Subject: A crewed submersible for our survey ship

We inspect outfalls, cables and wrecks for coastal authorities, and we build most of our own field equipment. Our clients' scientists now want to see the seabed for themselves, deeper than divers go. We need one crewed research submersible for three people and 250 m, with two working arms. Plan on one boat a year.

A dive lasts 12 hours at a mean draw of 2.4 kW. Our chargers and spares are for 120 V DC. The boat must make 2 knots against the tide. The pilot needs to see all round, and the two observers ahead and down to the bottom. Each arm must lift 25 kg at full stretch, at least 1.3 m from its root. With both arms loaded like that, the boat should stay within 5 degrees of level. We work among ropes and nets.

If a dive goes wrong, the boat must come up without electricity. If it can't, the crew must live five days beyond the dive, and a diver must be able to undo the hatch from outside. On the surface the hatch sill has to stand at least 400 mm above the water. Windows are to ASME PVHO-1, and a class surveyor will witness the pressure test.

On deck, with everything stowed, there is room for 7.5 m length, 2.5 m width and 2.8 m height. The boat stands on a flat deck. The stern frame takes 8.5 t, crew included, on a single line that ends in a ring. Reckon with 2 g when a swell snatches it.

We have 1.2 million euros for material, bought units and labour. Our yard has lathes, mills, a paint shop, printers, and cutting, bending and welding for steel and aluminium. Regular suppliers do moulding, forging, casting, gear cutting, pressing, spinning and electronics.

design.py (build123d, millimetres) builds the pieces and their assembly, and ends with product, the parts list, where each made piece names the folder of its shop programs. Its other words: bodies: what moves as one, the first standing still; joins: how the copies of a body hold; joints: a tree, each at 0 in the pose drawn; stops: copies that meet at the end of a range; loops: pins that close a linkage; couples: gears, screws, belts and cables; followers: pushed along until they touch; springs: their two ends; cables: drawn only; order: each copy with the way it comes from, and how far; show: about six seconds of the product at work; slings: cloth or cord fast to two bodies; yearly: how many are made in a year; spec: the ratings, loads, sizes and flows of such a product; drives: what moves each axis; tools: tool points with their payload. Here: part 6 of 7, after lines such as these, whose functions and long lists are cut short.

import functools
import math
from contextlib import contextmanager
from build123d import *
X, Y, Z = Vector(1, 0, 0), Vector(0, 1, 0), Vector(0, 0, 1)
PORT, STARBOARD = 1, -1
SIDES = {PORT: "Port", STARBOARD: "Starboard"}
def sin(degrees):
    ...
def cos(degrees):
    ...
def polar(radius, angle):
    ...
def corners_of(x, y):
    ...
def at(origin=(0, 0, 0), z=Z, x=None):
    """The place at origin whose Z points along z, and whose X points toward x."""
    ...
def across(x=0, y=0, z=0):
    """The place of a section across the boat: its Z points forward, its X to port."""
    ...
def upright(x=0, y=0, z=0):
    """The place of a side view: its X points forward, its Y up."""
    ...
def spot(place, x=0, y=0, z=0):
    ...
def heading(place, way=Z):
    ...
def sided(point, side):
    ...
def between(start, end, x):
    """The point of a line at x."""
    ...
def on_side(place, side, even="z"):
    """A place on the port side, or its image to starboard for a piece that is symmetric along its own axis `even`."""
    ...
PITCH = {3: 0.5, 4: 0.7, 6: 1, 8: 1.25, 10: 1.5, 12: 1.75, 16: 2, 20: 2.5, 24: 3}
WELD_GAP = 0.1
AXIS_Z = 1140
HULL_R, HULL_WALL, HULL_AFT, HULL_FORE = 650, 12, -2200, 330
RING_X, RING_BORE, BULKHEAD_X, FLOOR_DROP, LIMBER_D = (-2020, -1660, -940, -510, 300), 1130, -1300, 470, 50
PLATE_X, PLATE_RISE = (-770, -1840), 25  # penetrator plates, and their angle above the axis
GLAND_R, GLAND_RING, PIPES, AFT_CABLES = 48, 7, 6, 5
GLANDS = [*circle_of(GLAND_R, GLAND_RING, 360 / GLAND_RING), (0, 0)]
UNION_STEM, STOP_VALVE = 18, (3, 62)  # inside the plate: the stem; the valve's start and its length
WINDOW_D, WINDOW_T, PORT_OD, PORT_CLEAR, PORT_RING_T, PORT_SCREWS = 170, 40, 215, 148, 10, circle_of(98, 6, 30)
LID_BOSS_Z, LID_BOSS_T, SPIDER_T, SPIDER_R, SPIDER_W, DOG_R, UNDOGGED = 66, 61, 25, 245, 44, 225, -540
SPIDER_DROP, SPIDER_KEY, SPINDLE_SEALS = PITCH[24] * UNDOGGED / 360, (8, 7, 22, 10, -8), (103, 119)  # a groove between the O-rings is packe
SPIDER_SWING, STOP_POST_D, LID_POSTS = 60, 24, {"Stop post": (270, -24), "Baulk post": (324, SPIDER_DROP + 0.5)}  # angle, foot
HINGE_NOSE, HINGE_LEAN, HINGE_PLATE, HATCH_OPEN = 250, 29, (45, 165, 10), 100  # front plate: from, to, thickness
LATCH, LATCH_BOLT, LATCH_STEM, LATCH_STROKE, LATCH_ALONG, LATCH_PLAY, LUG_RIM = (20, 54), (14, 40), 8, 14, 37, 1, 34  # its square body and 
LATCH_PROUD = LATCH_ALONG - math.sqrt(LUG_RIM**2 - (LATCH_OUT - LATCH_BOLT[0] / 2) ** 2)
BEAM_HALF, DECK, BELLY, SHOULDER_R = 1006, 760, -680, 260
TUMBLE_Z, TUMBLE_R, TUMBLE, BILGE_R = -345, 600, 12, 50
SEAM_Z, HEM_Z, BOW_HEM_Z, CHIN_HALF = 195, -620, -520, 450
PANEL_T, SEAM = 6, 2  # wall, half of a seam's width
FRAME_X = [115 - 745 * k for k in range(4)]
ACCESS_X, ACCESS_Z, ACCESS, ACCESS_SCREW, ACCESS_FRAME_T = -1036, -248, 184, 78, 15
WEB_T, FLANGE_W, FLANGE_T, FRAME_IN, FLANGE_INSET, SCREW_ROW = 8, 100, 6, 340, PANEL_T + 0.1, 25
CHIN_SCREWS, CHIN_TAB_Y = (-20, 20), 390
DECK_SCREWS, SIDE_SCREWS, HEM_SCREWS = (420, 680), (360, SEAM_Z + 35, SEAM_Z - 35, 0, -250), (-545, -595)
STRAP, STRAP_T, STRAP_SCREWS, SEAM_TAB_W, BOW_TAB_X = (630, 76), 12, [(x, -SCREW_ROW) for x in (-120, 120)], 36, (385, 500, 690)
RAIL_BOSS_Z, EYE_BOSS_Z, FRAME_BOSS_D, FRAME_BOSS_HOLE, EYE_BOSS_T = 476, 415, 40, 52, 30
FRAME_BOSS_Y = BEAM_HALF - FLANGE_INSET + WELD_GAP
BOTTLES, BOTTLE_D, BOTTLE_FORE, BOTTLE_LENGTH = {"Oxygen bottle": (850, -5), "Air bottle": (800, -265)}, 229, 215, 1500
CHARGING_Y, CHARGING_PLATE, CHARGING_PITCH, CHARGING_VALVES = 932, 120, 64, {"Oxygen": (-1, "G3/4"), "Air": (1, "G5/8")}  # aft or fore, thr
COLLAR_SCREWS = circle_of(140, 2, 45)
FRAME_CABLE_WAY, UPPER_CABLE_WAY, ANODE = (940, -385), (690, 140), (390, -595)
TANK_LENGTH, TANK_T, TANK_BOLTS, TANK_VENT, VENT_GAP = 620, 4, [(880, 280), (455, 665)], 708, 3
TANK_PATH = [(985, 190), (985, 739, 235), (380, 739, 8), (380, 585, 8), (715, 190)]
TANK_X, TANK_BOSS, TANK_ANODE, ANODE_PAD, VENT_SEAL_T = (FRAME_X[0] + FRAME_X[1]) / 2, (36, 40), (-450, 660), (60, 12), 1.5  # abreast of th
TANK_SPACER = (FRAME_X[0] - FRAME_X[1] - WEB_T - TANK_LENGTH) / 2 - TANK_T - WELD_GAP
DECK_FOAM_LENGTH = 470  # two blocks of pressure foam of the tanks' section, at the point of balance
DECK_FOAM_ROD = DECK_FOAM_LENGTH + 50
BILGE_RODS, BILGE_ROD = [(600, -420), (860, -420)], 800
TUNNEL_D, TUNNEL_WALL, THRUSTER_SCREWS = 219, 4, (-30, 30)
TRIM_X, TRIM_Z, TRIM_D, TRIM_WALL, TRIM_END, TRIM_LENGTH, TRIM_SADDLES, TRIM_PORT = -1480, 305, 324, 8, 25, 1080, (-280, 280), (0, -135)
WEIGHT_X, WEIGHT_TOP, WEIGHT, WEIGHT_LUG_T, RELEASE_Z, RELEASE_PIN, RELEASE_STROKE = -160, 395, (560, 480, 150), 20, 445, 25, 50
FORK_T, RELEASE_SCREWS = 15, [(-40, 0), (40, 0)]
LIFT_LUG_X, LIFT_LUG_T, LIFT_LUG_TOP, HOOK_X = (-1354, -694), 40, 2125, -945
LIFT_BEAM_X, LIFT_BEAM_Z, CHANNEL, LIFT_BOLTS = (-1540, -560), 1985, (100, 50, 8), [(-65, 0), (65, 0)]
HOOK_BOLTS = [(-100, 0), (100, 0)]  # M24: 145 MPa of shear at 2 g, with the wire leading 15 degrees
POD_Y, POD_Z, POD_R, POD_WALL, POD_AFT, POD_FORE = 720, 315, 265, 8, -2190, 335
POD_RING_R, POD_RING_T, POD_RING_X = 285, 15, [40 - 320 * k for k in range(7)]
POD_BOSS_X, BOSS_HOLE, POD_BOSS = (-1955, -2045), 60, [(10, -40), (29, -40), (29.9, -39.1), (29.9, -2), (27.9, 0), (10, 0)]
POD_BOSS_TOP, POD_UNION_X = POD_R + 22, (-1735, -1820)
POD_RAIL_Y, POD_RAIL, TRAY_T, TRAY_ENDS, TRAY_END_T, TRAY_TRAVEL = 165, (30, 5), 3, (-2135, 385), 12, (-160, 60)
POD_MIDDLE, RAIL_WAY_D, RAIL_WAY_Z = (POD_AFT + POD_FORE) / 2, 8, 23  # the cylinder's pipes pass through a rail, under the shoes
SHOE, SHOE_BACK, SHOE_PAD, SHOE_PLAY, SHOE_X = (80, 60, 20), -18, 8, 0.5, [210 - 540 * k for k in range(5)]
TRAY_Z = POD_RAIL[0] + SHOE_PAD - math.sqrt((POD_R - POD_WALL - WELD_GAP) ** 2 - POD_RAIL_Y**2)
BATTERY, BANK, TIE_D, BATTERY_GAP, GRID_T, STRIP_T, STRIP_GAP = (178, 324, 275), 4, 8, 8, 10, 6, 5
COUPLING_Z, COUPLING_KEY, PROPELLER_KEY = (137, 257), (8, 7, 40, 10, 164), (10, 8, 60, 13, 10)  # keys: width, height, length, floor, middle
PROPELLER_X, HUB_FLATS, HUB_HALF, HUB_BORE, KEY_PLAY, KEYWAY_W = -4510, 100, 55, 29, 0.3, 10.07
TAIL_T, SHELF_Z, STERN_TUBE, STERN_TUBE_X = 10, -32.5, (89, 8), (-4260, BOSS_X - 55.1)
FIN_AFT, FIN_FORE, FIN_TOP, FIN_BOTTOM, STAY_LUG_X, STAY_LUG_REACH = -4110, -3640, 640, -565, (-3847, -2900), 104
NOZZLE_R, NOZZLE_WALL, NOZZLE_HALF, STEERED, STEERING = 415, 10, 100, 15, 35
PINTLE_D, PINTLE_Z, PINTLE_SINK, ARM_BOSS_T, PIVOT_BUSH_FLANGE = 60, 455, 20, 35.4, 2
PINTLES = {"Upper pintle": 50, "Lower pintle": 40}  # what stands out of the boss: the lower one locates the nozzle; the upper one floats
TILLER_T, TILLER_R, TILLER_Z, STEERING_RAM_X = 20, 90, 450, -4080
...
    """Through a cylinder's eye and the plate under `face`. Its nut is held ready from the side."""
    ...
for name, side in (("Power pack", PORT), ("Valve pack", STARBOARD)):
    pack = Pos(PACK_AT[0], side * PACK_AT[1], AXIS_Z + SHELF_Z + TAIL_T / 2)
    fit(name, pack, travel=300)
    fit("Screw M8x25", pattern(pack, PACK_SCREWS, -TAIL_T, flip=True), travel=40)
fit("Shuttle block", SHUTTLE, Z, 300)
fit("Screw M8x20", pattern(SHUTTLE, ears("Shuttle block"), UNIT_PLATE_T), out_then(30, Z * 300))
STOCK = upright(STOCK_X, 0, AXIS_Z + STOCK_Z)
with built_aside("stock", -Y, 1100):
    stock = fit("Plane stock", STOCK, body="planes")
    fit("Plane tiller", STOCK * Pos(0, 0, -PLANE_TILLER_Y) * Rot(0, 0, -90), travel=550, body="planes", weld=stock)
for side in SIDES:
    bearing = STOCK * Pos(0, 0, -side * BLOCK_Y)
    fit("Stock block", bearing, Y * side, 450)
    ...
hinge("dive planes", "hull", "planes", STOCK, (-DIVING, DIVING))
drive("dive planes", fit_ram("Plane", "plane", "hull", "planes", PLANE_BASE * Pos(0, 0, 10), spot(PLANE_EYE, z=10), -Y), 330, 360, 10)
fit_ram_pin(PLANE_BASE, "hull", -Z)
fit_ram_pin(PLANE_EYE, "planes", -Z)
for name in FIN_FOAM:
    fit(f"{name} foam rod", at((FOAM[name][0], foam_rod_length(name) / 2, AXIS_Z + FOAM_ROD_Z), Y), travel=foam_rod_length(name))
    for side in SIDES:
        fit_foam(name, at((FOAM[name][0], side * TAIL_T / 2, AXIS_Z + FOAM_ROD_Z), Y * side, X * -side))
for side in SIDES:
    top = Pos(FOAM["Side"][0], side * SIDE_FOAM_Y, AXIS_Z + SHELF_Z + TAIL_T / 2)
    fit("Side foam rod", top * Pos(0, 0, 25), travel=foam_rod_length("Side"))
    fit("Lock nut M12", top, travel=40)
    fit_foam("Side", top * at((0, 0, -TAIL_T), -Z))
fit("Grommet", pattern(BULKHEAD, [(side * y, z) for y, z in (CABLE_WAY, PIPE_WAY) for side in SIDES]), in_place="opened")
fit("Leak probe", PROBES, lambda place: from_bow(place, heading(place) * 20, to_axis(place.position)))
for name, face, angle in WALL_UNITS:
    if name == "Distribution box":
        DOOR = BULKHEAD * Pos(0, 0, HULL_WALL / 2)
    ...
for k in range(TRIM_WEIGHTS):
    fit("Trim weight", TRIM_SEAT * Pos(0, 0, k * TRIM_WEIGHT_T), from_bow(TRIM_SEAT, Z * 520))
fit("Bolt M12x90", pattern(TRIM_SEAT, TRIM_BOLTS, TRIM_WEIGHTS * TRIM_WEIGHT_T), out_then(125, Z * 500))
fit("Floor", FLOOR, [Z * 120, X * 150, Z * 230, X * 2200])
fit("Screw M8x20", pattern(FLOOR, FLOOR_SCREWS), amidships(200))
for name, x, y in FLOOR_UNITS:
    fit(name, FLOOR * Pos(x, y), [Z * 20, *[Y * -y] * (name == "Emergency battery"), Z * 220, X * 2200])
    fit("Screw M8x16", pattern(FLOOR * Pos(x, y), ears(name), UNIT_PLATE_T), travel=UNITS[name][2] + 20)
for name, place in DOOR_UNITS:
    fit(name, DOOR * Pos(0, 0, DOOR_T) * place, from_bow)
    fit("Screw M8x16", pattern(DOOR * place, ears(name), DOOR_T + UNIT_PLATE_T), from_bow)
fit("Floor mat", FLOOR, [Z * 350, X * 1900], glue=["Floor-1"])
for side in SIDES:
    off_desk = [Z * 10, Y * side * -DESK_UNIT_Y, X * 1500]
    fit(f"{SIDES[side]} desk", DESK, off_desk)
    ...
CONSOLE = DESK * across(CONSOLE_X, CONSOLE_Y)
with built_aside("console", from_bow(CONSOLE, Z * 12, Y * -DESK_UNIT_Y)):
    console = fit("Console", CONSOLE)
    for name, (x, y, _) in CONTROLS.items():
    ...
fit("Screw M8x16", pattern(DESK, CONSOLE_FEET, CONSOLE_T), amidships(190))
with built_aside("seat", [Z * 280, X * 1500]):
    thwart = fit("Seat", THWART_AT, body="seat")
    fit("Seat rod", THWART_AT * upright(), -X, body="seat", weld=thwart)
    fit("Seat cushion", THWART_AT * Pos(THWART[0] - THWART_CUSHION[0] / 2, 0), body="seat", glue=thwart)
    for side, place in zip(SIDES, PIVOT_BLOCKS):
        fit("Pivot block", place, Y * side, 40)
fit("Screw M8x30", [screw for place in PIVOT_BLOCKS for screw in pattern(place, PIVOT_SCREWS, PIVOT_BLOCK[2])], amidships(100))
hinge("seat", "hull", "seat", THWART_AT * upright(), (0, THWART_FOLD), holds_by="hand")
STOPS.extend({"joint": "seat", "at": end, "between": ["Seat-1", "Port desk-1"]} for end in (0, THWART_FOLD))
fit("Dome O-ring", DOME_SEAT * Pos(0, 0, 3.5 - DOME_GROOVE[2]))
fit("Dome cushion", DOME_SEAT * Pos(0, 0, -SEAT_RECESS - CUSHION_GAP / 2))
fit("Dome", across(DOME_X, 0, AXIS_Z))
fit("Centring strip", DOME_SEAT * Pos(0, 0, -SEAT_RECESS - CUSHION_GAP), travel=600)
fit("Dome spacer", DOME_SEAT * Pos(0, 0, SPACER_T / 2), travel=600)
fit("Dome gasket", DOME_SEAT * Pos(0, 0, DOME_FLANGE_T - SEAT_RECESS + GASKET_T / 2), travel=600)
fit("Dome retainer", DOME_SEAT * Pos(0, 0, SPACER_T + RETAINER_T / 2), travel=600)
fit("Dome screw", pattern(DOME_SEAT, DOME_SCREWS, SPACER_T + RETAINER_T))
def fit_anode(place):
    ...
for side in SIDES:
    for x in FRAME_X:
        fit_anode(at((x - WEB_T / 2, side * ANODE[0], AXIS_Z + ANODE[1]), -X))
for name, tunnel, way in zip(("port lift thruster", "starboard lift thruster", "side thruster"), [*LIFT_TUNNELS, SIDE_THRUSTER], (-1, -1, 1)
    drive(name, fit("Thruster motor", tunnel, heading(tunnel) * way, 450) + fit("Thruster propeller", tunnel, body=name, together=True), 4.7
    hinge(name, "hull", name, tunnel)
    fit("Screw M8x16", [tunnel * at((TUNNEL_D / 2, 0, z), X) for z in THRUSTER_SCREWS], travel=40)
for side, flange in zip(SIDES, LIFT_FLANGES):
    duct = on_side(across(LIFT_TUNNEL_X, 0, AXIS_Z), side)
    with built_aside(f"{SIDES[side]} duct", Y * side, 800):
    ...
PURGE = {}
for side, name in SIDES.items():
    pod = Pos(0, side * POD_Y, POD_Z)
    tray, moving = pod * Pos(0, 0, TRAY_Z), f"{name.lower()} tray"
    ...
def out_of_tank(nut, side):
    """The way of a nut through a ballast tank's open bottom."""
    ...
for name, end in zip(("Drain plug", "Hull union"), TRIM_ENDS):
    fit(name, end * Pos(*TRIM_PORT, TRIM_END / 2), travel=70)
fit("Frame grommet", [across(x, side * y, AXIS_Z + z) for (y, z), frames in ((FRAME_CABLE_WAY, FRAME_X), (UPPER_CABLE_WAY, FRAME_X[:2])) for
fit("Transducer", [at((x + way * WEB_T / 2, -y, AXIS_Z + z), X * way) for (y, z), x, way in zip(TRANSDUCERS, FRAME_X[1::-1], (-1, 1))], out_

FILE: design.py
for side in SIDES:
    tank = on_side(across(TANK_X, 0, AXIS_Z), side)
    seats = {way: [tank * at((y, z, way * (TANK_LENGTH / 2 + WELD_GAP + TANK_T)), Z * way) for y, z in TANK_BOLTS] for way in (-1, 1)}
    with built_aside(f"{SIDES[side]} ballast tank", Y * side, 700):
        shell = fit("Ballast tank shell", tank)
        for way in seats:
            with built_aside(f"{SIDES[side]} tank's {'fore' if way == side else 'aft'} end", heading(tank) * way):
                end = fit("Ballast tank end", tank * Pos(0, 0, way * (TANK_LENGTH / 2 + WELD_GAP + TANK_T / 2)))
                fit("Tank boss", [seat * Pos(0, 0, -TANK_T) for seat in seats[way]], heading(tank) * -way, weld=end)
            JOINS.append([*end, *shell, "weld"])
        pad = at((TANK_ANODE[0], side * (TANK_PATH[2][0] - WELD_GAP), AXIS_Z + TANK_ANODE[1]), Y * -side)
        fit("Anode pad", pad, weld=shell)
        fit_anode(pad * Pos(0, 0, ANODE_PAD[1]))
        valve = tank * at((TANK_PATH[2][0], TANK_VENT, 0), -X, Z)
        fit("Vent elbow", valve * Pos(0, 0, -TANK_T) * Rot(180, 0, 0), lambda nut: out_of_tank(nut, side))
        fit("Vent seal", valve)
        fit("Vent valve", valve * Pos(0, 0, VENT_SEAL_T))
    for way in seats:
        for spacer, aside, outward in zip(seats[way], ([Z * -250, heading(tank) * way * -200], [Y * side * -95, heading(tank) * way * -10, Y * side * -40, Z * 110, Y * side * 300]), (Y * side * 400, Z * 300)):
            fit("Tank spacer", spacer, [*aside, outward])
            fit("Tank bolt", spacer * Pos(0, 0, TANK_SPACER + WEB_T), out_then(160, outward))
    web, rods = across(FRAME_X[2] - WEB_T / 2, 0, AXIS_Z), [(side * y, z) for y, z in TANK_BOLTS]
    for share, first in ((0.25, [X * 80]), (0.75, [])):
        fit("Deck foam block", on_side(web * Pos(0, 0, WEB_T + share * DECK_FOAM_LENGTH), side), [*first, Y * side * 700])
    fit("Deck foam rod", pattern(web, rods, DECK_FOAM_ROD - 20), [X * (-DECK_FOAM_ROD - 40), Z * 600])
    fit("Large washer", pattern(web, rods, WEB_T + DECK_FOAM_LENGTH), travel=40)
    fit("Lock nut M12", pattern(web, rods, WEB_T + DECK_FOAM_LENGTH + 3) + pattern(web, rods, flip=True), travel=30)
    for name, (y, z) in BOTTLES.items():
        collars = []
        for x, way in zip(FRAME_X, (-1, 1)):
            collar = at((x + way * WEB_T / 2, side * y, AXIS_Z + z), X * way, Y) * Rot(0, 0, 90 * (side != way))
            collars += fit("Bottle collar", collar, travel=60)
            fit("Screw M8x20", pattern(collar, COLLAR_SCREWS, 10), out_then(80, Y * side * 400))
        fit(name, at((BOTTLE_FORE, side * y, AXIS_Z + z), -X), X, 2000, clamp=collars)
    bay, half, rods = across(TANK_X, 0, AXIS_Z), FRAME_X[0] + WEB_T / 2 - TANK_X, [(side * y, z) for y, z in BILGE_RODS]
    for way in (-1, 1):
        fit("Tank spacer", pattern(bay, rods, way * (half - WEB_T - TANK_SPACER), flip=way < 0), [X * way * -100, Y * side * 600])
    fit("Bilge foam block", tank, Y * side, 700)
    fit("Bilge foam rod", pattern(bay, rods, BILGE_ROD / 2), travel=BILGE_ROD)
    fit("Lock nut M12", pattern(bay, rods, half) + pattern(bay, rods, -half, flip=True), out_then(60, Y * side * 600))
for gas, (way, _) in CHARGING_VALVES.items():
    fit(f"{gas} charging valve", pattern(CHARGING, [(way * CHARGING_PITCH / 2, -side * CHARGING_PITCH / 2) for side in SIDES]))
RELEASE_AT = across(WEIGHT_X - WEIGHT_LUG_T / 2 - 1 - FORK_T, 0, RELEASE_Z)
fit("Release cylinder", RELEASE_AT, [X * -80, Z * -300])
fit("Release rod", RELEASE_AT, body="release pin", together=True)
fit("Screw M10x25", pattern(RELEASE_AT, RELEASE_SCREWS, -12, flip=True), travel=40)
with built_aside("drop weight", -Z, 150, aside={"Release rod-1": [-RELEASE_STROKE, 0, 0]}):
    weight = fit("Drop weight", Pos(WEIGHT_X, 0, WEIGHT_TOP - WEIGHT[2] / 2), body="weight")
    fit("Weight lug", across(WEIGHT_X, 0, RELEASE_Z), Z, body="weight", weld=weight)

# The fairing
for side, name in SIDES.items():
    fit(f"{name} lower tail panel", AXIS, Y * side, 1100)
    fit(f"{name} upper tail panel", AXIS, Y * side, 1100)
    fit("Panel screw", [AXIS * place for upper in (True, False) for place in tail_screws(upper, side)], travel=30)
    straps = [upright((fore + aft) / 2, side * (BEAM_HALF - PANEL_T - STRAP_T / 2), AXIS_Z + SEAM_Z) for fore, aft in zip(FRAME_X, FRAME_X[1:])]
    for end, places in (("aft", straps[1:]), ("fore", straps[:1])):
        with built_aside(f"{name} {end} hood", Y * side, 1100):
            hood = fit(f"{name} {end} hood", across(0, 0, AXIS_Z))
            fit("Seam strap", places, Y * -side, glue=hood)
    for fore, aft in zip(FRAME_X, FRAME_X[1:]):
        panel = on_side(across((fore + aft) / 2, 0, AXIS_Z), side)
        if side == PORT or not aft < ACCESS_X < fore:
            fit("Side panel", panel, Vector(0, side, 0.3))
            continue
        with built_aside("access panel", Vector(0, side, 0.3)):
            fit("Access frame", upright(ACCESS_X, PANEL_T + ACCESS_FRAME_T / 2 + 0.05 - BEAM_HALF, AXIS_Z + ACCESS_Z), glue=fit("Access side panel", panel, Y), way=Y)
        cover = upright(ACCESS_X, PANEL_T / 2 + 0.05 - BEAM_HALF, AXIS_Z + ACCESS_Z)
        fit("Access cover", cover)
        fit("Cover screw", pattern(cover, corners_of(ACCESS_SCREW, ACCESS_SCREW), PANEL_T / 2), travel=30)
    fit(f"{name} lower bow panel", AXIS, X, 1200)
    tabs = [AXIS * on_side(place * Pos(0, 0, -PANEL_T - STRAP_T / 2 - curvature * (STRAP[1] / 2 + 5) ** 2 / 2), side, "y") for place, curvature in map(bow_seam, BOW_TAB_X)]
    fit("Seam tab", tabs, out_then(-12, Z * 70, Y * side * 500))
    fit(f"{name} upper bow panel", AXIS, X, 1200)
    fit("Panel screw", [AXIS * on_side(place, side, "y") for place in bow_screws()], travel=30)
    fit("Panel screw", [screw for strap in straps for screw in pattern(strap, STRAP_SCREWS, -side * (STRAP_T / 2 + PANEL_T), flip=side == PORT)], travel=30)
    fit("Deck gland", AXIS * on_side(deck_gland(), side, "y"), in_place="opened")
    skirt = at((FRAME_X[0], tumble_y(HEM_SCREWS[0]), AXIS_Z + HEM_SCREWS[0]), (0, -cos(TUMBLE), sin(TUMBLE)), X) * Pos(0, 0, PANEL_T / 2)
    fit("Pod skirt", on_side(skirt, side), Y * side)
    fit("Panel screw", [at((x + row, side * y, AXIS_Z + z), (0, side * cos(angle), sin(angle))) * Pos(0, 0, screw_lift(x + row, z)) for y, z, angle in SCREW_LINE for x in FRAME_X for row in (-SCREW_ROW, SCREW_ROW)], travel=30)
fit("Chin panel", AXIS, X, 1200)
fit("Panel screw", [at((FRAME_X[0] + SCREW_ROW, side * CHIN_TAB_Y + y, AXIS_Z + BELLY - screw_lift(FRAME_X[0] + SCREW_ROW)), -Z) for side in SIDES for y in CHIN_SCREWS], travel=30)

# Lifting beam and hook
for side in SIDES:
    fit("Lifting beam", at((0, side * LIFT_LUG_T / 2, LIFT_BEAM_Z), Y * side, X))
fit("Lifting hook", upright(HOOK_X, 0, LIFT_BEAM_Z), Z, 150)
for x, points in [*((x, LIFT_BOLTS) for x in LIFT_LUG_X), (HOOK_X, HOOK_BOLTS)]:
    fit("Hook bolt", pattern(upright(x, 0, LIFT_BEAM_Z), points, LIFT_LUG_T / 2 + CHANNEL[2]))
    fit("Lock nut M24", pattern(upright(x, 0, LIFT_BEAM_Z), points, -LIFT_LUG_T / 2 - CHANNEL[2], flip=True))

# Planes, propeller and nozzle
for side in SIDES:
    sleeve_at = at(STOCK.position, Y * side, X)
    with built_aside(f"{SIDES[side]} plane", Y * side, 400):
        sleeve = fit("Plane sleeve", sleeve_at, body="planes")
        fit("Dive plane", on_side(Pos(STOCK_X, 0, AXIS_Z + STOCK_Z), side), Y * side, 350, body="planes", weld=sleeve)
    pin_and_nut("Plane pin", "Lock nut M10", Pos(STOCK_X, side * STOCK_PIN_Y, AXIS_Z + STOCK_Z), 50, "planes")
HUB = across(PROPELLER_X, 0, AXIS_Z)
fit("Propeller key", HUB * Pos(PROPELLER_KEY[3], 0, PROPELLER_KEY[4]), Y, 30, body="propeller")
with built_aside("propeller", -X, 160):
    hub = fit("Propeller hub", HUB, body="propeller")
    for angle in (30, 150, 270):
        fit("Propeller blade", HUB * Rot(0, 0, angle), heading(HUB * Rot(0, 0, angle), X), body="propeller", weld=hub)
fit("Washer M24", HUB * at((0, 0, -HUB_HALF), -Z), body="propeller")
fit("Lock nut M24", HUB * at((0, 0, -HUB_HALF - 4), -Z), body="propeller")
for place, boss in zip(ARM_BOSSES, arm_bosses):
    fit("Pivot bush", [place * at((0, 0, way * ARM_BOSS_T / 2), Z * way) for way in (1, -1)], travel=30, press=[boss])
with built_aside("nozzle", -heading(NOZZLE, X), 300):
    nozzle = fit("Nozzle", NOZZLE * across(), body="nozzle")
    pintles = fit("Pintle boss", [NOZZLE * at((0, 0, way * PINTLE_Z), Z * way) for way in (1, -1)], body="nozzle", weld=nozzle)
    fit("Nozzle vane", NOZZLE * upright(), -heading(NOZZLE, X), body="nozzle", weld=nozzle)
    fit("Nozzle tiller", NOZZLE * Pos(0, 0, TILLER_Z) * Rot(0, 0, -90), body="nozzle", weld=pintles[:1])
for place, (name, length) in zip(ARM_BOSSES, PINTLES.items()):
    fit(name, place * Pos(0, 0, length / 2), travel=length + 45, body="nozzle")
hinge("steering", "hull", "nozzle", NOZZLE, (-STEERING - STEERED, STEERING - STEERED))
STEERING_EYE = NOZZLE * Pos(0, -TILLER_R, TILLER_Z)
drive("steering", fit_ram("Steering", "steering", "hull", "nozzle", STEERING_BASE * Pos(0, 0, 10), spot(STEERING_EYE, z=10), -Y), 360, 430, 10)
fit_ram_pin(STEERING_BASE, "hull", -Y)
fit_ram_pin(STEERING_EYE, "nozzle", -Y)

# Rails and guards: each is welded aside and bolted on
def fit_tube(name, side=PORT, way=None, travel=100, **joins):
    """Tubes that are named in lower case are handed; the others serve both sides."""
    place = on_side(tube_place(name), side, "x") if name in ("Fore rail", "Pod guard", "Side guard") else tube_place(name, side)
    return fit(f"{SIDES[side]} {name}" if name.islower() else name, place, way, travel, **joins)


def tube_end(name, side=PORT, end=-1):
    point, before = (sided(TUBES[name][1][k], side) for k in ((-1, -2) if end else (0, 1)))
    return at(point, point - before)

for side, name in SIDES.items():
    brackets = [at((x, side * RAIL_Y, AXIS_Z + RAIL_BOSS_Z), Y * side, X * -side) for x in FRAME_X[1:]]
    with built_aside(f"{name} rail", Y * side):
        rail = fit_tube("Side rail", side)
        fit("Rail flange", at((RAIL_JOINT_X, side * RAIL_Y, BAR_Z[1]), -X, Z), X, weld=rail)
        fit("Rail bracket", brackets, -Z, weld=rail)
    fit("Guard plug", tube_end("Side rail", side), press=rail)
    fit("Leg bolt", [bracket * Pos(0, 0, BRACKET_T / 2) for bracket in brackets], travel=60)
    fit("Eye bolt", at((FRAME_X[3], side * (FRAME_BOSS_Y + EYE_BOSS_T), AXIS_Z + EYE_BOSS_Z), Y * side))

SONAR_HOOP_AT = Pos(POST_X, SONAR_Y, BAR_Z[1] + GUARD_D / 2 + WELD_GAP)
POSTS, FORE_RAILS, KEELS, BOOMS, OPEN_ENDS = {}, {}, {}, {}, []
with built_aside("bow guard", X, 1400):
    low_bar = fit_tube("Cross bar")
    for side in SIDES:
        POSTS[side] = fit_tube("Post", side, Z, weld=low_bar)
    top_bar = fit("Cross bar", Pos(0, 0, BAR_Z[1] - BAR_Z[0]) * tube_place("Cross bar"), Z, weld=POSTS[PORT] + POSTS[STARBOARD])
    OPEN_ENDS += [(at((POST_X, side * BAR_HALF, z), Y * side), bar) for z, bar in zip(BAR_Z, (low_bar, top_bar)) for side in SIDES]
    for side in SIDES:
        brace = fit_tube("Brace", side, weld=POSTS[side])
        fit("Gusset", on_side(GUSSET, side), -Z, weld=brace)
        knee = fit_tube("knee", side, weld=brace)
        FORE_RAILS[side] = fit_tube("Fore rail", side, travel=1100, weld=top_bar + knee)
        BOOMS[side] = fit_tube("boom", side, weld=top_bar)
        spur = fit_tube("spur", side, travel=750, weld=FORE_RAILS[side] + BOOMS[side])
        fit("Spur bush", on_side(SPUR_BOLT, side, "y"), weld=spur)
        fit("Tag eye", on_side(at(between(POST_TOP, RAIL_END, TAG_EYE_X), Z, -RAIL_WAY) * Rot(-30, 0, 0), side), Y * side, weld=FORE_RAILS[side])
        fit("Rail flange", at((RAIL_JOINT_X, side * RAIL_Y, BAR_Z[1]), X, Z), -X, weld=FORE_RAILS[side])
        KEELS[side] = fit_tube("keel tube", side, weld=low_bar)
        for tube, name in ((KEELS[side], "keel tube"), (fit_tube("Pod guard", side, weld=low_bar), "Pod guard")):
            fit("Guard foot", tube_end(name, side) * at((0, 0, FOOT_T + WELD_GAP), -Z), -X, weld=tube)
        OPEN_ENDS += [(tube_end("Brace", side), brace), (tube_end("spur", side), spur)]
    fit("Sonar hoop", SONAR_HOOP_AT, weld=top_bar)
    for place, tube in OPEN_ENDS:
        fit("Guard plug", place, travel=30, press=tube)
for side in SIDES:
    joint = at((RAIL_JOINT_X, side * RAIL_Y, BAR_Z[1]), -X, Z)
    fit("Bolt M10x35", pattern(joint, RAIL_BOLTS, RAIL_FLANGE_T), travel=50)
    fit("Lock nut M10", pattern(joint, RAIL_BOLTS, -RAIL_FLANGE_T, flip=True), travel=20)
    fit("Leg bolt", [tube_end(name, side) * Pos(0, 0, FOOT_T + WELD_GAP + POD_RING_T) for name in ("keel tube", "Pod guard")], travel=60)
    fit("Bolt M12x25", on_side(GUSSET * Pos(0, GUSSET_DROP, GUSSET_T / 2), side, "y"), travel=40)
    fit("Bolt M12x80", on_side(SPUR_BOLT * Pos(0, 0, GUARD_D / 2), side, "y"))

STAY_LUGS = [at((x, TAIL_T / 2, AXIS_Z + z - math.copysign(STAY_LUG_REACH, z)), Y, X * (-z)) for z in STAY_Z for x in STAY_LUG_X]
SIDE_GUARD_BOLTS = [Pos(SIDE_GUARD_BOLT_X, side * SIDE_GUARD_Y, AXIS_Z) for side in SIDES]
with built_aside("stern guard", -X, 2700):
    hoop = fit("Hoop half", across(HOOP_X, 0, AXIS_Z) * Rot(0, 0, 45))
    hoop += fit("Hoop half", across(HOOP_X, 0, AXIS_Z) * Rot(0, 0, 225), -X, weld=hoop)
    stays = [fit_tube("Low stay", weld=hoop[1:]), fit_tube("Top stay", way=Z, weld=hoop[:1])]
    side_guards = [fit_tube("Side guard", side, weld=[half]) for side, half in zip(SIDES, hoop[::-1])]
    for place, tube in zip(SIDE_GUARD_BOLTS, side_guards):
        fit("Stay bush", place, weld=tube)
    for k, lug in enumerate(STAY_LUGS):
        fit("Stay lug", lug, Y, weld=stays[k // 2])
    fit("Towing eye", upright(*between(*TOP_STAY_PATH[:2], EYE_X)), Z, weld=stays[1])
    for place, tube in [(tube_end("Low stay"), stays[0]), (tube_end("Top stay"), stays[1]), *((tube_end("Side guard", side), tube) for side, tube in zip(SIDES, side_guards))]:
        fit("Stay plug", place, travel=30, press=tube)
fit("Bolt M12x35", [lug * at((0, 0, -TAIL_T), -Z) for lug in STAY_LUGS], travel=50)
fit("Lock nut M12", [lug * Pos(0, 0, TAIL_T) for lug in STAY_LUGS], travel=30)
fit("Bolt M12x80", [place * Pos(0, 0, STAY_D / 2) for place in SIDE_GUARD_BOLTS])
fit("Lock nut M12", [place * at((0, 0, -STAY_D / 2 - TAIL_T), -Z) for place in SIDE_GUARD_BOLTS], travel=30)

# Arms, from the post outward. Pairs of cheeks, ears and lugs are welded over a spacer.
# As they stand the arms are stowed across each other: the port one is lifted before either swings out, and then each joint has its whole range.
def clamp_place(point, along, toward):
    """Z along the tube, Y toward what is clamped to it."""
    return at(point, along, Vector(toward).cross(along))


def clamp_on(places, tube, unit, half="Clamp half", away=()):
    """Clamps round a tube; unit() fits what their screws go into."""
    for place in places:
        fit(half, place, [heading(place, Y) * 110, *away], clamp=tube)
        fit(half, place * Rot(0, 0, 180), heading(place, -Y), 50, clamp=tube)
    unit()
    fit("Clamp screw", [place * at((x, -CLAMP[1], 0), -Y) for place in places for x in CLAMP_SCREW_X], travel=115)


def pair(place, inner, thickness):
    return [place * Pos(0, 0, way * (inner + thickness / 2)) for way in (1, -1)]


def fit_arm(side):
    height, swung, lifted, bent = ARMS[side]
    name = SIDES[side].lower()
    yoke_body, upper, fore, hand, crosshead = (f"{name} {link}" for link in ("yoke", "upper arm", "forearm", "hand", "crosshead"))
    mount = clamp_place((POST_X, side * POST_Y, height), Z, (SWING_X - POST_X, side * (SWING_Y - POST_Y), 0))
    swing = Pos(SWING_X, side * SWING_Y, height) * Rot(0, 0, swung)
    shoulder = swing * upright(LIFT_PIN_X)  # side views from here on: X outward, Y up
    arm = shoulder * Rot(0, 0, lifted)
    elbow = arm * Pos(ELBOW_X, ELBOW_RISE - ARM_DROP)
    forearm = elbow * Rot(0, 0, bent)
    tube_at, wrist = arm * at((0, -ARM_DROP, 0), X, -Z), forearm * at((WRIST_X, -ELBOW_RISE, 0), X, -Z)
    jaw = forearm * Pos(WRIST_X + FINGER_Z, -ELBOW_RISE)
    out, ahead = heading(arm, X), heading(wrist)
    over = [Z * 450, Y * 130] * (side == PORT)  # the port arm lies behind the other post, and is lifted in over its yoke
    front = Rot(180 * (heading(arm).X < 0), 0, 0)  # pins go in from ahead

    actuator = []
    clamp_on([mount * Pos(0, 0, z) for z in ACTUATOR_FEET], POSTS[side], lambda: actuator.extend(fit("Swing actuator", mount, heading(mount, Y)) + fit("Swing shaft", swing, body=yoke_body, together=True)))
    with built_aside(yoke_body, heading(swing, X), 150):
        cheeks = fit("Yoke cheek", pair(shoulder, YOKE_HALF - YOKE_T, YOKE_T), body=yoke_body, way=heading(swing, X))
        fit("Yoke plate", [swing * Pos(0, 0, ACTUATOR_Z[0] - YOKE_T / 2), swing * Pos(0, 0, ACTUATOR_Z[1] + YOKE_T / 2)], -heading(swing, X), body=yoke_body, weld=cheeks)
        for way, cheek in zip((1, -1), cheeks):
            fit("Pivot bush", shoulder * at((0, 0, way * YOKE_HALF), Z * way), travel=30, body=yoke_body, press=[cheek])
    fit("Screw M10x30", pattern(swing, ACTUATOR_SCREWS, ACTUATOR_Z[1] + YOKE_T) + pattern(swing, ACTUATOR_SCREWS, ACTUATOR_Z[0] - YOKE_T, flip=True), travel=40, body=yoke_body)
    hinge(f"{name} swing", "hull", yoke_body, swing, sorted((0, side * SWING)))
    drive(f"{name} swing", actuator, 600, 600, 15)

    with built_aside(f"{name} arm", [heading(swing, X) * 80, *over]):
        tube = fit("Arm tube", tube_at, body=upper)
        cap = fit("Arm cap", tube_at * Pos(0, 0, ARM_ROOT - WELD_GAP), -out, body=upper, weld=tube)
        fit("Arm ear", pair(arm, EAR_Y, EAR_T), -out, body=upper, weld=cap)
        fit("Lift lug", pair(arm * Pos(*LIFT_EYE), LUG_Y, EAR_T), heading(arm, Y), body=upper, weld=tube)
        forks = fit("Elbow fork", pair(elbow, FORK_Y, ELBOW_FORK_T), out, 340, body=upper, weld=tube)
        fit("Grommet", tube_at * Pos(0, 0, ARM_ROOT - WELD_GAP - ARM_CAP_T / 2), in_place="opened", body=upper)
        base = arm * Pos(*ELBOW_RAM_BASE)
        elbow_ram = fit_ram("Elbow", f"{name} elbow", upper, fore, base, spot(forearm, 0, -CRANK), out, 500)
        fit("Tube dowel", base * Pos(0, 0, -ARM_D / 2), travel=160, body=upper, press=forks[:1])
        with built_aside(fore, ahead, 150):
            fore_cap = fit("Forearm cap", wrist, body=fore)
            links = fit("Elbow link", pair(forearm, LINK_Y, LINK_T), -ahead, body=fore, weld=fore_cap)
            for way, link in zip((1, -1), links):
                fit("Pivot bush", forearm * at((0, 0, way * (LINK_Y + LINK_T)), Z * way), travel=30, body=fore, press=[link])
            with built_aside(f"{name} wrist", ahead):
                housing = fit("Wrist housing", wrist, body=fore)
                fit("Wrist sleeve", wrist * Pos(0, 0, WRIST_WALL_Z[1]), travel=120, body=fore, press=housing)
                motor = fit("Wrist motor", wrist, -ahead, 200, body=fore) + fit("Wrist rotor", wrist, body=hand, together=True)
                fit("Screw M8x25", pattern(wrist, WRIST_MOTOR_SCREWS, WRIST_WALL_Z[1]), travel=140, body=fore)
                fit("Wrist spindle", wrist, travel=110, body=hand)
                fit("Washer M20", wrist * Pos(0, 0, SPINDLE_Z[1]), travel=110, body=hand)
                fit("Spindle nut", wrist * Pos(0, 0, SPINDLE_Z[1] + 3), travel=110, body=hand)
                fit("Oil tube", pattern(wrist, OIL_WAYS, ROTOR_END - OIL_SOCKET), travel=110, body=hand)
                jaw_ram = fit("Jaw cylinder", wrist, body=hand) + fit("Jaw rod", wrist, body=crosshead, together=True)
                with built_aside(f"{name} palm", ahead, 60):
                    palm = fit("Palm", wrist * Pos(0, 0, PALM_Z), body=hand)
                    fit("Jaw cheek", pair(jaw, JAW_GAP / 2, JAW_CHEEK_T), ahead, body=hand, weld=palm)
                fit("Screw M6x25", pattern(wrist, [(y, x) for x, y in PALM_SCREWS], PALM_Z + PALM_T), travel=70, body=hand)
                fit("Jaw crosshead", jaw, ahead, 60, body=crosshead)
                for way, finger in ((1, f"{name} upper finger"), (-1, f"{name} lower finger")):
                    pivot = jaw * Pos(0, way * FINGER_Y)
                    with built_aside(finger, heading(jaw, Y) * way, 70):
                        plate = fit("Finger", pivot * Rot(90 - 90 * way, 0, 0), body=finger)
                        fit("Finger bush", pivot * Pos(0, 0, -FINGER_T / 2), travel=30, body=finger, press=plate)
                    pin_and_nut("Finger pin", "Lock nut M10", pivot, JAW_GAP + 2 * JAW_CHEEK_T, hand)
                    hinge(finger, hand, finger, pivot)
                    LOOPS.append({"between": [crosshead, finger], "type": "slot", "at": list(spot(pivot, 0, -way * FINGER_LEVER)), "axis": list(heading(jaw)), "along": list(heading(jaw, Y))})
            fit("Screw M8x25", pattern(wrist, [(y, x) for x, y in WRIST_SCREWS], -ARM_CAP_T, flip=True), travel=40, body=fore)
        fit("Crank dowel", forearm * Pos(0, -CRANK, -LINK_Y - LINK_T), travel=70, body=fore, press=links[:1])
        pin_and_nut("Elbow pin", "Lock nut M16", elbow, 80, upper)
        boot = fit(f"{SIDES[side]} boot", elbow, in_place="opened", body=upper)
        for share, body in ((-BOOT_BAND, upper), (BOOT_BAND, fore)):
            fit("Boot band", elbow * along_boot(side, share), in_place="opened", body=body, clamp=boot)
        SLINGS.append([*boot, upper, fore])
        if side == PORT:
            fit("Cable tie", tube_at * Pos(0, 0, ARM_TIE_X), in_place="tied", body=upper, tie=tube)
    pin_and_nut("Lift pin", "Lock nut M16", arm * front, 120, upper)
    lift_ram = fit_ram("Lift", f"{name} lift", yoke_body, upper, shoulder * Pos(0, LIFT_RAM_Z), spot(arm, *LIFT_EYE), heading(arm, Y) + out, 200)
    fit("Yoke dowel", shoulder * Pos(0, LIFT_RAM_Z) * front * Pos(0, 0, -YOKE_HALF), travel=110, body=yoke_body, press=[cheeks[heading(arm).X < 0]])
    pin_and_nut("Ram pin", "Lock nut M12", arm * Pos(*LIFT_EYE) * front, 40, upper, *over[:1])

    hinge(f"{name} lift", yoke_body, upper, shoulder, [angle - lifted for angle in LIFT])
    hinge(f"{name} elbow", upper, fore, elbow, (-ELBOW - bent, ELBOW - bent))
    hinge(f"{name} wrist", fore, hand, wrist)
    slide(f"{name} jaw", hand, crosshead, wrist, (-JAW_STROKE, JAW_STROKE), jaw_ram)
    # A cylinder's torque is that at mid range; at the ends its lever is up to half as long
    drive(f"{name} lift", lift_ram, 900, 900, 15)
    drive(f"{name} elbow", elbow_ram, 450, 600, 20)
    drive(f"{name} wrist", motor, 60, 60, 90)
    drive(f"{name} jaw", jaw_ram, 14000, 15000, 7)
    TOOLS.append({"on": palm[0], "at": list(spot(jaw, 130)), "payload_kg": 25})
    return mount, swing, arm, elbow, wrist


ARM_PLACES = {side: fit_arm(side) for side in SIDES}

# Lamps, sonar, buoy and camera
def lamp_place(point, along, toward):
    along = Vector(along).normalized()
    toward = Vector(toward) - along * Vector(toward).dot(along)
    return clamp_place(point, along * math.copysign(1, toward.cross(along).X), toward)


LAMPS = [(lamp_place((POST_X, -POST_Y, 1230), Z, (-114, 130, 0)), POSTS[STARBOARD]), (lamp_place((POST_X, POST_Y, 1440), Z, (-38, -198, 0)), POSTS[PORT]), (lamp_place(between(BOOM_END, APEX, 1215), APEX - BOOM_END, (0, 0.6, -1)), BOOMS[PORT])]
LAMPS += [(lamp_place(sided(between(*KEEL_PATH[:2], 1260), side), sided(KEEL_PATH[1] - KEEL_PATH[0], side), (0, -side, 0)), KEELS[side]) for side in SIDES]


def fit_lamp(place, away):
    """It is turned on its stud until it shines ahead, and locked by the nut."""
    stud = heading(place, Y)
    with built_aside(f"lamp {len(LAMP_PLACES) + 1}", [stud * (110 if away else 40), *away]):
        LAMP_PLACES.append(at(place.position, X.cross(stud), X - stud * stud.X))
        fit("Lamp", LAMP_PLACES[-1])
        fit("Lamp nut", place * at((0, CLAMP[1] + LAMP_FOOT_T, 0), Y), -stud, 40)
        fit("Lamp foot", place, -stud, 40)


LAMP_PLACES = []
for place, tube in LAMPS:
    away = [Vector(500, 0, -120)] if place.position.Z > BAR_Z[0] else []
    clamp_on([place], tube, lambda: fit_lamp(place, away), "Lamp clamp half", away)
SONAR_AT = clamp_place((POST_X, SONAR_Y, BAR_Z[1]), -Y, -X)
clamp_on([SONAR_AT], top_bar, lambda: fit("Sonar", SONAR_AT, -X, 60))
BUOY_AT = clamp_place(sided(between(POST_TOP, RAIL_END, BUOY_X), STARBOARD), sided(RAIL_WAY, STARBOARD), sided(RAIL_WAY, STARBOARD).cross(Z))
fit("Rescue buoy", BUOY_AT, [Z * 40, heading(BUOY_AT, Y) * 18, Z * 450])
fit("Lamp clamp half", BUOY_AT, out_then(-120, heading(BUOY_AT, Y) * 40, Z * 200), clamp=FORE_RAILS[STARBOARD])
fit("Lamp clamp half", BUOY_AT * Rot(0, 0, 180), heading(BUOY_AT, -Y), 50, clamp=FORE_RAILS[STARBOARD])
fit("Clamp screw", [BUOY_AT * at((x, -CLAMP[1], 0), -Y) for x in CLAMP_SCREW_X], travel=115)

MOUNT = Pos(PAN_X, PAN_Y, MOUNT_Z)
PAN_AT = MOUNT * Rot(0, 0, PANNED)
TILT_AT = PAN_AT * upright(0, 0, TILT_Z - MOUNT_Z)
CAMERA_BAR = PAN_AT * Pos(0, 0, TILT_Z - MOUNT_Z - CAMERA_DROP) * Rot(0, CAMERA_DIP, 0)


def fit_mount():
    with built_aside("camera mount", X, 300):
        plate = fit("Camera mount", MOUNT)
        shield = fit("Mount shield", across(MOUNT_BACK_X, PAN_Y, MOUNT_Z), -Z, weld=plate)
        fit("Mount gusset", [upright(MOUNT_BACK_X, PAN_Y + side * (MOUNT_HALF - CAMERA_YOKE_T), MOUNT_Z) for side in SIDES], -X, weld=plate + shield)


clamp_on([clamp_place((POST_X, PAN_Y + y, BAR_Z[1]), Y, -Z) for y in MOUNT_CLAMP_Y], top_bar, fit_mount)
pan_flange = fit("Pan flange", MOUNT, -Z)
pan_body = fit("Pan tilt body", PAN_AT, body="camera head", together=True)
tilt_shaft = fit("Tilt shaft", TILT_AT, body="camera", together=True)
fit("Screw M8x25", pattern(MOUNT, PAN_SCREWS, MOUNT_T), travel=40)
with built_aside("camera yoke", -Z, 150):
    camera_bar = fit("Camera bar", CAMERA_BAR, body="camera")
    fit("Camera arm", pair(TILT_AT, CAMERA_YOKE_HALF, CAMERA_YOKE_T), Z, body="camera", weld=camera_bar)
    for name, (y, _, _) in CAMERAS.items():
        fit(name, CAMERA_BAR * Pos(0, y, -CAMERA_YOKE_T), -heading(CAMERA_BAR), body="camera")
        fit("Screw M8x25", pattern(CAMERA_BAR, [(x, y) for x in CAMERA_SCREW_X]), travel=40, body="camera")
for way in (-1, 1):
    fit("Screw M8x25", pattern(TILT_AT, TILT_SCREWS, way * (CAMERA_YOKE_HALF + CAMERA_YOKE_T), flip=way < 0), travel=40, body="camera")
hinge("camera pan", "hull", "camera head", PAN_AT, (-PAN - PANNED, PAN - PANNED))
hinge("camera tilt", "camera head", "camera", TILT_AT, TILT)
drive("camera pan", pan_flange + pan_body, 40, 60, 10)
drive("camera tilt", pan_body + tilt_shaft, 60, 80, 10)

# Hatch and drop weight. The spring is slack at 76 degrees, where its loop is bolted on. Shut, it bears 182 of the lid's 198 N m: the lid lies on its seat,
# and 50 N at the rim moves it at any angle. Past 70 degrees it sinks onto its buffers, held back by the spring, and the latch locks it there.
hinge("hatch", "hull", "hatch", at(HINGE.position, Y), (0, HATCH_OPEN), after={"hatch handle": UNDOGGED, "hatch spindle": -SPIDER_SWING}, holds_by="hand")
hinge("hatch spindle", "hatch", "spindle", SPINDLE_AT, (-SPIDER_SWING, 0), after={"hatch handle": UNDOGGED}, holds_by=["Spindle O-ring-1", "Lid boss-1"])
JOINTS.append({"name": "hatch handle", "type": "screw", "on": "spindle", "moves": "handle", "at": list(SPINDLE_AT.position), "axis": [0, 0, 1], "range": [UNDOGGED, 0], "pitch": PITCH[24]})
JOINTS.append({"name": "hatch spider", "type": "slide", "on": "spindle", "moves": "spider", "at": list(SPINDLE_AT.position), "axis": [0, 0, 1], "range": [SPIDER_DROP, 0]})
FOLLOWERS = [{"joint": "hatch spider", "between": ["Hatch spider-1", "Washer M24-1"], "toward": -1}]
STOPS.extend({"joint": "hatch spindle", "at": end, "between": ["Hatch spider-1", "Stop post-1"]} for end in (-SPIDER_SWING, 0))
slide("hatch latch", "hatch", "latch", LATCH_AT, (LATCH_PROUD - LATCH_STROKE, LATCH_PROUD), latch)
FOLLOWERS.append({"joint": "hatch latch", "between": ["Latch bolt-1", "Hinge lug-1"], "toward": -1})
STOPS.append({"joint": "hatch", "at": HATCH_OPEN, "between": ["Hinge plate-1", "Hatch buffer-1"]})
STOPS.append({"joint": "hatch handle", "at": UNDOGGED, "between": ["Hatch handle-2", "Handle pin-1"]})
STOPS.append({"joint": "hatch handle", "at": 0, "between": ["Washer M24-1", "Hatch spider-1"]})
slide("weight release", "hull", "release pin", RELEASE_AT, (-RELEASE_STROKE, 0), ["Release cylinder-1", "Release rod-1"])
drive("weight release", ["Release cylinder-1", "Release rod-1"], 6000, 6000, 20)
JOINTS.append({"name": "drop weight", "type": "slide", "on": "hull", "moves": "weight", "at": [WEIGHT_X, 0, RELEASE_Z], "axis": [0, 0, 1], "range": [-200, 0], "after": {"weight release": -RELEASE_STROKE}, "comes_out": True, "holds_by": ["Weight lug-1", "Release rod-1"]})

# Cables and hoses
# 120 V, 200 A: ten batteries in each pod, a 100 A fuse and a contactor, 2 x 25 mm2 and 120 A penetrators from each to the distribution box. It feeds the
#   motor controller and the main motor (72 A, limited to 100 A, 2 x 25), three thrusters (6 A each) and the power pack (7 A) through its controllers and relays,
#   five lamps (8 A each) and the trim pump (5 A), all on 2 x 1.5: 170 A at most. On one pod alone, its 100 A breaker in the box trips before cable or penetrator heats.
# 24 V, 60 A: two batteries in each pod, with two emergency batteries behind them. It feeds the valve pack (7 A), pan and tilt (3 A), telephone, radio and monitor (8 A),
#   the vent valves, camera, flash, sonar, scrubbers, air monitor, cabin lamps, joystick, compass and the alarm board, to which the leak probes in the pods, the motor room and the cabin report.
# Signals pass the box's terminals: camera and sonar to the monitor, aerial to the radio, transducers to the telephone, the stern cylinders' positions to the helm indicator.
# The stop button lies in the coil circuit of both 120 V contactors, and so stops propeller, thrusters and pumps; check valves then hold the cylinders, until the hand pump opens the jaws.
# Both rails float against the hull, and the ground fault detector watches them. Cables that share a penetrator are moulded into one plug.
# The pack's tank stands at sea pressure, so at 250 m the tray cylinders in the dry pods bear 105 bar, and the hand pump's 110 bar in the cabin are 85 outside.
CABLES, FEED_D = [], 22
OXYGEN, AIR_IN, AIR_OUT, SEA, LAMP_GLAND, SIGNAL_GLAND = 0, 1, 2, 3, 6, 7  # in both fore plates
TRIM_GLAND, WEIGHT_GLAND, BUOY_GLAND, JAW_GLAND = (STARBOARD, 0, 4), (PORT, 0, 4), (STARBOARD, 0, 5), (PORT, 0, 5)
THROUGH_BOW = [(x, *BOW_CABLE_WAY) for x in (640, 770)]
UP_THE_BOW = [(300, 740, -200), (420, *BOW_CABLE_WAY), *THROUGH_BOW]


def lay(diameter, *route, bend=400, finish="black rubber"):
    """A cable along corners, each rounded over `bend` at most. A body's name among them carries the corners that follow it."""
    corners, body = [], "hull"
    for item in route:
        if isinstance(item, str):
            body = item
        else:
            corners.append((body, Vector(item)))
    through = []
    for k, ((first, a), (second, b)) in enumerate(zip(corners, corners[1:])):
        way, ends = (b - a).normalized(), (k > 0, k < len(corners) - 2)
        cut = min(bend, (b - a).length / max(1, sum(ends)))
        start, end = a + way * cut * ends[0], b - way * cut * ends[1]
        points = [(first, start), (second, end)] if (end - start).length > 10 else [(first, (start + end) / 2) if all(ends) else (second, b) if ends[0] else (first, a)]
        through += [[on, [round(v, 1) for v in point], [round(v, 3) for v in way]] for on, point in points]
    CABLES.append({"d": diameter, "finish": finish, "through": through})


def inboard(side, *points):
    """Points with their heights from the hull's axis."""
    return [Vector(x, side * y, AXIS_Z + z) for x, y, z in points]


def strand(k, points):
    """The way of one cable of a bundle."""
    y, z = polar(STRAND + 0.5, 60 * k) if k < 6 else polar(1.9 * STRAND, 30 + 60 * k)
    return [point + Vector(0.6 * z, y, z) for point in points]


def gland(side, aft, k, inside=False, lead=90):
    """The end of a hull penetrator or union, and a point in line with it."""
    place = HULL_PLATES[2 * aft + (side == STARBOARD)] * Pos(*GLANDS[k])
    end = -WINDOW_T - (5 if aft or k >= PIPES else sum(STOP_VALVE))
    return [spot(place, z=z) for z in ((end, end - lead) if inside else (48, 48 + lead))]


def under_tank(side, k, slot):
    """From a fore plate forward, through two frames."""
    return [*gland(side, 0, k), *strand(slot, inboard(side, (-780, 800, 220), *((x, *UPPER_CABLE_WAY) for x in (-730, FRAME_X[1] - 10, FRAME_X[0] + 10, FRAME_X[0] + 90))))]


def to_bow(side, k, slot):
    return [*under_tank(side, k, slot), *strand(slot, inboard(side, (380, *BOW_CABLE_WAY), *THROUGH_BOW))]

def valve(k, lead=70):
    place = PLACES["Valve pack"][0] * Pos(120 - 40 * (k // 2), 50 - 100 * (k % 2))
    return [spot(place, z=195), spot(place, z=195 + lead)]


def shuttle(x):
    port, lead = (spot(PLACES["Shuttle block"][0], x, 0, UNITS["Shuttle block"][2] + out) for out in (0, 60))
    return [port, lead, lead + Z * 140]


def along_hull(side, start, slot, last=FRAME_X[0]):
    """From the valve pack forward, down through the shelf and through the frames."""
    over = [(-3000, -60, 330), (-3000, 120, 330)] * (side == PORT)
    return [*start, *strand(slot, inboard(side, *over, (-2650, 700, 160), (-2470, 700, -250), (-2260, *FRAME_CABLE_WAY), (FRAME_X[3] - 10, *FRAME_CABLE_WAY), (last + 10, *FRAME_CABLE_WAY), (last + 130, *FRAME_CABLE_WAY)))]


def ram_port(name, k, lead=60):
    place = PLACES[f"{name} cylinder"][k] * Pos(RAM_FLOOR + 5, RAMS[name][0] / 2 + 14)
    return [spot(place, y=lead), place.position]


def unit_side(name, k, way, y=0, lead=60):
    """A point in line with a cabin unit's socket, and the socket: on its top or bottom edge."""
    _, height, depth = UNITS[name]
    up = depth - height / 2 if name in ("Scrubber", "Trim pump") else 0.7 * depth
    return [spot(PLACES[name][k], y, way * (height / 2 + out), up) for out in (lead, 0)]


def box_face(y, z, lead=120):
    return [Vector(BULKHEAD_X + HULL_WALL / 2 + UNITS["Distribution box"][2] + out, y, AXIS_Z + WALL_R + z) for out in (lead, 0)]


def through_bulkhead(side, slot):
    y, z = polar(2 * STRAND, 60 * slot)
    return [*inboard(side, *((BULKHEAD_X + x, CABLE_WAY[0] + y, CABLE_WAY[1] + z) for x in (-110, 100 + y))), *inboard(side, (BULKHEAD_X + 100 + y, UNITS["Distribution box"][0] / 2, CABLE_WAY[1] + z))]


def past_bulkhead(side, slot):
    """From the cabin into the motor room, by the pipes' grommet."""
    return strand(slot, inboard(side, (-1000, 510, 62), (BULKHEAD_X + 160, *PIPE_WAY), (BULKHEAD_X - 130, *PIPE_WAY)))


def to_console(slot, end):
    run = strand(slot, inboard(PORT, *((x, y, DESK_Z + 30) for x, y in ((-620, 525), (-230, 525), (-170, 400), (CONSOLE_X - CONSOLE_W / 2, 400)))))
    return [*run, Vector(end.position.X, spot(end, z=-40).Y, run[-1].Z), end.position]


def control_back(name):
    return CONSOLE * console_face() * Pos(*CONTROLS[name][:2], -48)


for n, side in enumerate(SIDES):
    # In the pod: links, the leads of the 120 V and the 24 V string with slack for the tray's travel, the tray cylinder's two lines, and the purge hose
    posts = [[spot(battery, 0, way * 120, BATTERY[2] + 18) for way in (1, -1)] for battery in PLACES["Battery"][12 * n : 12 * n + 12]]
    contactor, moving = PLACES["Contactor"][n], f"{SIDES[side].lower()} tray"
    for k in (*range(9), 10):
        lay(8, moving, posts[k][1], (posts[k][1] + posts[k + 1][0]) / 2 + Z * 40, posts[k + 1][0])
    for k, (post, (x, y)) in enumerate(zip((posts[0][0], posts[10][0], posts[9][1], posts[11][1]), corners_of(25, 60))):
        stud, over = spot(contactor, x, y, 130), Vector(0, side * POD_Y + y * (0.7 + 0.3 * (k % 2)), post.Z + 45 + 6 * k)
        lay(8, moving, post, over + X * (post.X - 50), over + X * stud.X, stud, bend=60, finish="black rubber" if k > 1 else "#b02820 plastic")
    for k, (x, diameter) in enumerate(zip(POD_BOSS_X, (FEED_D, 12))):
        boss = Vector(x, side * POD_Y, POD_Z + POD_BOSS_TOP)
        slack = [Vector(x, side * POD_Y, POD_Z + 185 + 25 * k), Vector(POD_AFT - 90, side * POD_Y + 30 * k, POD_Z + 185 + 25 * k), moving, *(spot(contactor, -out, 30 * k, 90) for out in (200, 50))]
        lay(diameter, boss - Z * 45, *slack, bend=90)
        lay(diameter, boss + Z * 48, *inboard(side, (x, POD_Y, -100), (x, 860, 250)), *gland(side, 1, 2 + k, lead=130)[::-1])
    for x, along in zip(POD_UNION_X, (RAM_FLOOR + 5, RAMS["Tray"][3] - 75)):
        wall = [(0, POD_BOSS_TOP - WINDOW_T - UNION_STEM), (0, 205), *(polar(250, angle) for angle in (115, 140, 165, 190, 215)), *((-POD_RAIL_Y + y, TRAY_Z - SHOE_PAD - RAIL_WAY_Z) for y in (-6, 12)), polar(250, 240)]
        port = spot(PLACES["Tray cylinder"][n], along, RAMS["Tray"][0] / 2 + 10, -7)
        lay(6, *(Vector(x, side * POD_Y + y, POD_Z + z) for y, z in wall), port - Y * 50, port, bend=30, finish=BRIGHT)
        lay(6, *along_hull(side, valve(11), 6 + (x == POD_UNION_X[0]), FRAME_X[3]), *(Vector(x, side * y, POD_Z + POD_BOSS_TOP + z) for y, z in ((POD_Y + 100, 130), (POD_Y, 130), (POD_Y, 48))), bend=200)
    lay(8, *(spot(PURGE[side], z=-WINDOW_T - z) for z in (48, 110)), *(Vector(x, side * POD_Y + 65, POD_Z - 232) for x in (POD_AFT - 30, POD_FORE)), bend=60, finish="white plastic")
    # Each penetrator's lead to the distribution box
    for k, place in enumerate((LAMP_GLAND, SIGNAL_GLAND)):
        lay(STRAND, *gland(side, 0, place, True, 230), *inboard(side, (-880, 230 - 15 * k, 400)), *box_face(side * (60 - 30 * k), 0))
    for k, diameter in enumerate((STRAND, STRAND, FEED_D, 12, STRAND)):
        lay(diameter, *gland(side, 1, k, True, 150), *inboard(side, (-1620, 250, 440 - 20 * k)), *through_bulkhead(side, k), bend=150)
    lay(STRAND, *gland(side, 1, 0), *inboard(side, (PLATE_X[1], 830, 600)), *(spot(LIFT_TUNNELS[n], TUNNEL_D / 2 + out) for out in (130, -TUNNEL_WALL)), bend=80)
    lay(6, *unit_side("Scrubber", n, 1)[::-1], *box_face(side * 20, -60, 140))
    # Air: bottle, hand valve in the cabin, ballast tank. Oxygen: bottle, panel
    for k, gas, (y, z) in zip((OXYGEN, AIR_IN), CHARGING_VALVES, BOTTLES.values()):
        outlet, charging = BOTTLE_FORE - BOTTLE_LENGTH - 45 + 15 * k, PLACES[f"{gas} charging valve"][n]
        lay(6, *gland(side, 0, k, lead=50), *inboard(side, (-835, 715, 215 + 15 * k), (-920, 730, 120 + 15 * k), (-1050, 690, 110 + 15 * k), (outlet, 690, 110 + 15 * k), (outlet, 690, z), (outlet, y - 16, z)), bend=50, finish=BRIGHT)
        # The port bottles' charging pipes pass under the hull
        start = [spot(charging, 0, -side * out, 14) for out in (16, 55 + 12 * k)]
        under = [(-946, -330), (-820, -440), (-560, -440), (-250, -662), (250, -662), (560, -440), (780, -440), (905, -300), (905, z)] if side == PORT else [(-946, start[1].Z - AXIS_Z), (-905, z)]
        lay(6, *start, *inboard(PORT, *((outlet, *corner) for corner in under), (outlet, side * (y + 16), z)), bend=40, finish=BRIGHT)
    vent = PLACES["Vent valve"][n]
    for k, x in ((AIR_IN, -60), (AIR_OUT, 60)):
        lay(6, *gland(side, 0, k, True, 60), *(spot(PLACES["Blow valve"][n], x, 0, UNITS["Blow valve"][2] + up) for up in (100, 0)), bend=60, finish=BRIGHT)
    lay(6, *gland(side, 0, AIR_OUT, lead=130), *inboard(side, (-780, 680, 560), (-760, 305, 670), (-380, 305, 670)), spot(vent, z=22) - X * 80, spot(vent, z=22) - X * 22, bend=50, finish=BRIGHT)
    lay(8, *gland(side, 0, LAMP_GLAND, lead=110), *inboard(side, (-740, 660, 560), (-730, 295, TANK_VENT)), spot(vent, z=85) - X * 22, bend=70)
    lay(6, *gland(side, 0, OXYGEN, True), *inboard(side, (-900, 400, 60)), *unit_side("Oxygen panel", n, 1), bend=120, finish=BRIGHT)

    # Arm: swing, lift, elbow, wrist and jaw
    mount, swing, arm, elbow, wrist = ARM_PLACES[side]
    name, height = SIDES[side].lower(), ARMS[side][0]
    hoses = [along_hull(side, valve(5 * n + k) if k < 4 else shuttle(side * 35), k) + strand(k, inboard(side, *UP_THE_BOW, (880, 690, -520), (1250, 860, height - AXIS_Z + 40))) for k in range(5)]
    beside = Vector(1430, side * 900, height + 140)
    lay(STRAND, *valve(5 * n + 4), *unit_side("Shuttle block", 0, 1, side * 35, 100), bend=60)
    lay(STRAND, *hoses[0], beside, Vector(SWING_X, side * 900, beside.Z), Vector(SWING_X, side * (SWING_Y + ACTUATOR_D / 2), beside.Z))
    lay(STRAND, *hoses[1], beside + Z * 120, f"{name} yoke", spot(swing, -40, 0, 380), spot(swing, 150, 0, 340), f"{name} lift cylinder", *ram_port("Lift", n, 90))
    for k, z in ((2, 0), (3, 6), (4, -6)):
        loop = [*strand(k, [beside - Z * 130, Vector(1560, side * 1090, height - 230)]), f"{name} yoke", *strand(k, [spot(swing, -90, 0, -210)]), f"{name} upper arm", spot(arm, -25, -ARM_DROP - 8 + 2 * abs(z), z), spot(arm, 100, -ARM_DROP - 8 + 2 * abs(z), z)]
        if k == 2:
            lay(STRAND, *hoses[k], *loop, spot(arm, ELBOW_RAM_BASE[0] - 60, -20), f"{name} elbow cylinder", ram_port("Elbow", n)[1])
        else:
            lay(STRAND, *hoses[k], *loop, spot(arm, 250, -28, z), spot(elbow, 20, 26, z), f"{name} forearm", spot(wrist, -z, 0, -65), spot(wrist, -z, 0, 20))

# Stern
PACK = PLACES["Power pack"][0]
aft_run = [(-2020, 760, 470), (-2250, 760, 470), (-2680, 620, 320)]
lay(STRAND, *gland(PORT, 1, 1), *strand(0, inboard(PORT, *aft_run)), spot(PACK, 120, 260, 130), spot(PACK, 120, 85, 130))
lay(STRAND, *gland(PORT, 1, 4), *strand(1, inboard(PORT, *aft_run, (-2920, 80, 290), (-3310, 80, 290))), *(spot(SIDE_THRUSTER, TUNNEL_D / 2 + out) for out in (80, -TUNNEL_WALL)), bend=120)
lay(12, *gland(STARBOARD, 1, 1), *inboard(STARBOARD, *aft_run), *(spot(PLACES["Valve pack"][0], 100, -y, 90) for y in (260, 95)))
for x in (-30, 0):
    lay(12, spot(PACK, x, 0, 270), spot(PACK, x, 0, 340), *inboard(PORT, (-3000 + x, 80, 305), (-3000 + x, -100, 305)), *(spot(PLACES["Valve pack"][0], 60 + x, 0, z) for z in (300, 170)), bend=70)
# Each stern cylinder has its hose, and the lead of its position transducer
stern_runs = {"plane": [(-3310, 280, 200), (-3310, 280, 50), (-3480, 280, 0), (-3480, 240, -220)], "steering": [(-3310, 160, 220), (-3310, 80, 30), (*STEERING_HOSE, 30), (*STEERING_HOSE, 330), (STEERING_HOSE[0], 200, TILLER_Z)]}
for k, (name, run) in enumerate(stern_runs.items()):
    run, port, beside = inboard(STARBOARD, *run), ram_port(name.title(), 0, 90), Vector(-6, -6, 0)
    lay(STRAND, *valve(12 + k), *run, f"{name} cylinder", *port, bend=90)
    lay(5, *gland(STARBOARD, 1, 4), *strand(6 + k, inboard(STARBOARD, *aft_run, (-3050, 390, 250))), *(point + beside for point in run), f"{name} cylinder", *(point - X * 20 for point in (port[0], ram_port(name.title(), 0, -9)[0])), bend=90)
lay(STRAND, *along_hull(STARBOARD, valve(10), 5, FRAME_X[2]), *inboard(STARBOARD, (-1100, 860, -470), (-960, 520, -500), (-800, 250, -680)), *(spot(RELEASE_AT, z=z) for z in (-200, -110)))

# Trim water: sea, pump, trim tank. The depth gauge has a sea line of its own
for place, slot, x in (((STARBOARD, 0, SEA), 0, -60), (TRIM_GLAND, 3, 40)):
    lay(12, *gland(*place, True, 70), *past_bulkhead(STARBOARD, slot), *unit_side("Trim pump", 0, -1, x, 160), bend=120)
lay(12, *gland(*TRIM_GLAND, lead=110), *inboard(STARBOARD, (-880, 780, 200), (-880, 690, 60), (-880, 690, -100), (-860, 620, -300), (-820, 480, -540), (-780, 260, -800)), *(spot(TRIM_ENDS[1], *TRIM_PORT, z) for z in (190, 60)), bend=120)
lay(6, *gland(PORT, 0, SEA, True, 60), *to_console(6, control_back("Depth gauge")), bend=100, finish=BRIGHT)

# Without current, the hand pump lets the weight or the buoy go, or opens both jaws: shuttle valves lead its oil into their opening lines
for k, place in enumerate((BUOY_GLAND, WEIGHT_GLAND, JAW_GLAND)):
    port = [spot(PLACES["Hand pump"][0], UNITS["Hand pump"][0] / 2 + out, 25 * k - 25, 100) for out in (50, 0)]
    overhead = [(-620, *polar(560, angle)) for angle in (150, 120, 90, 60, 30)] * (place[0] == STARBOARD)
    lay(6, *gland(*place, True, 60), *inboard(PORT, *overhead, (-560, 510, 150 + 12 * k)), *port, bend=100, finish=BRIGHT)
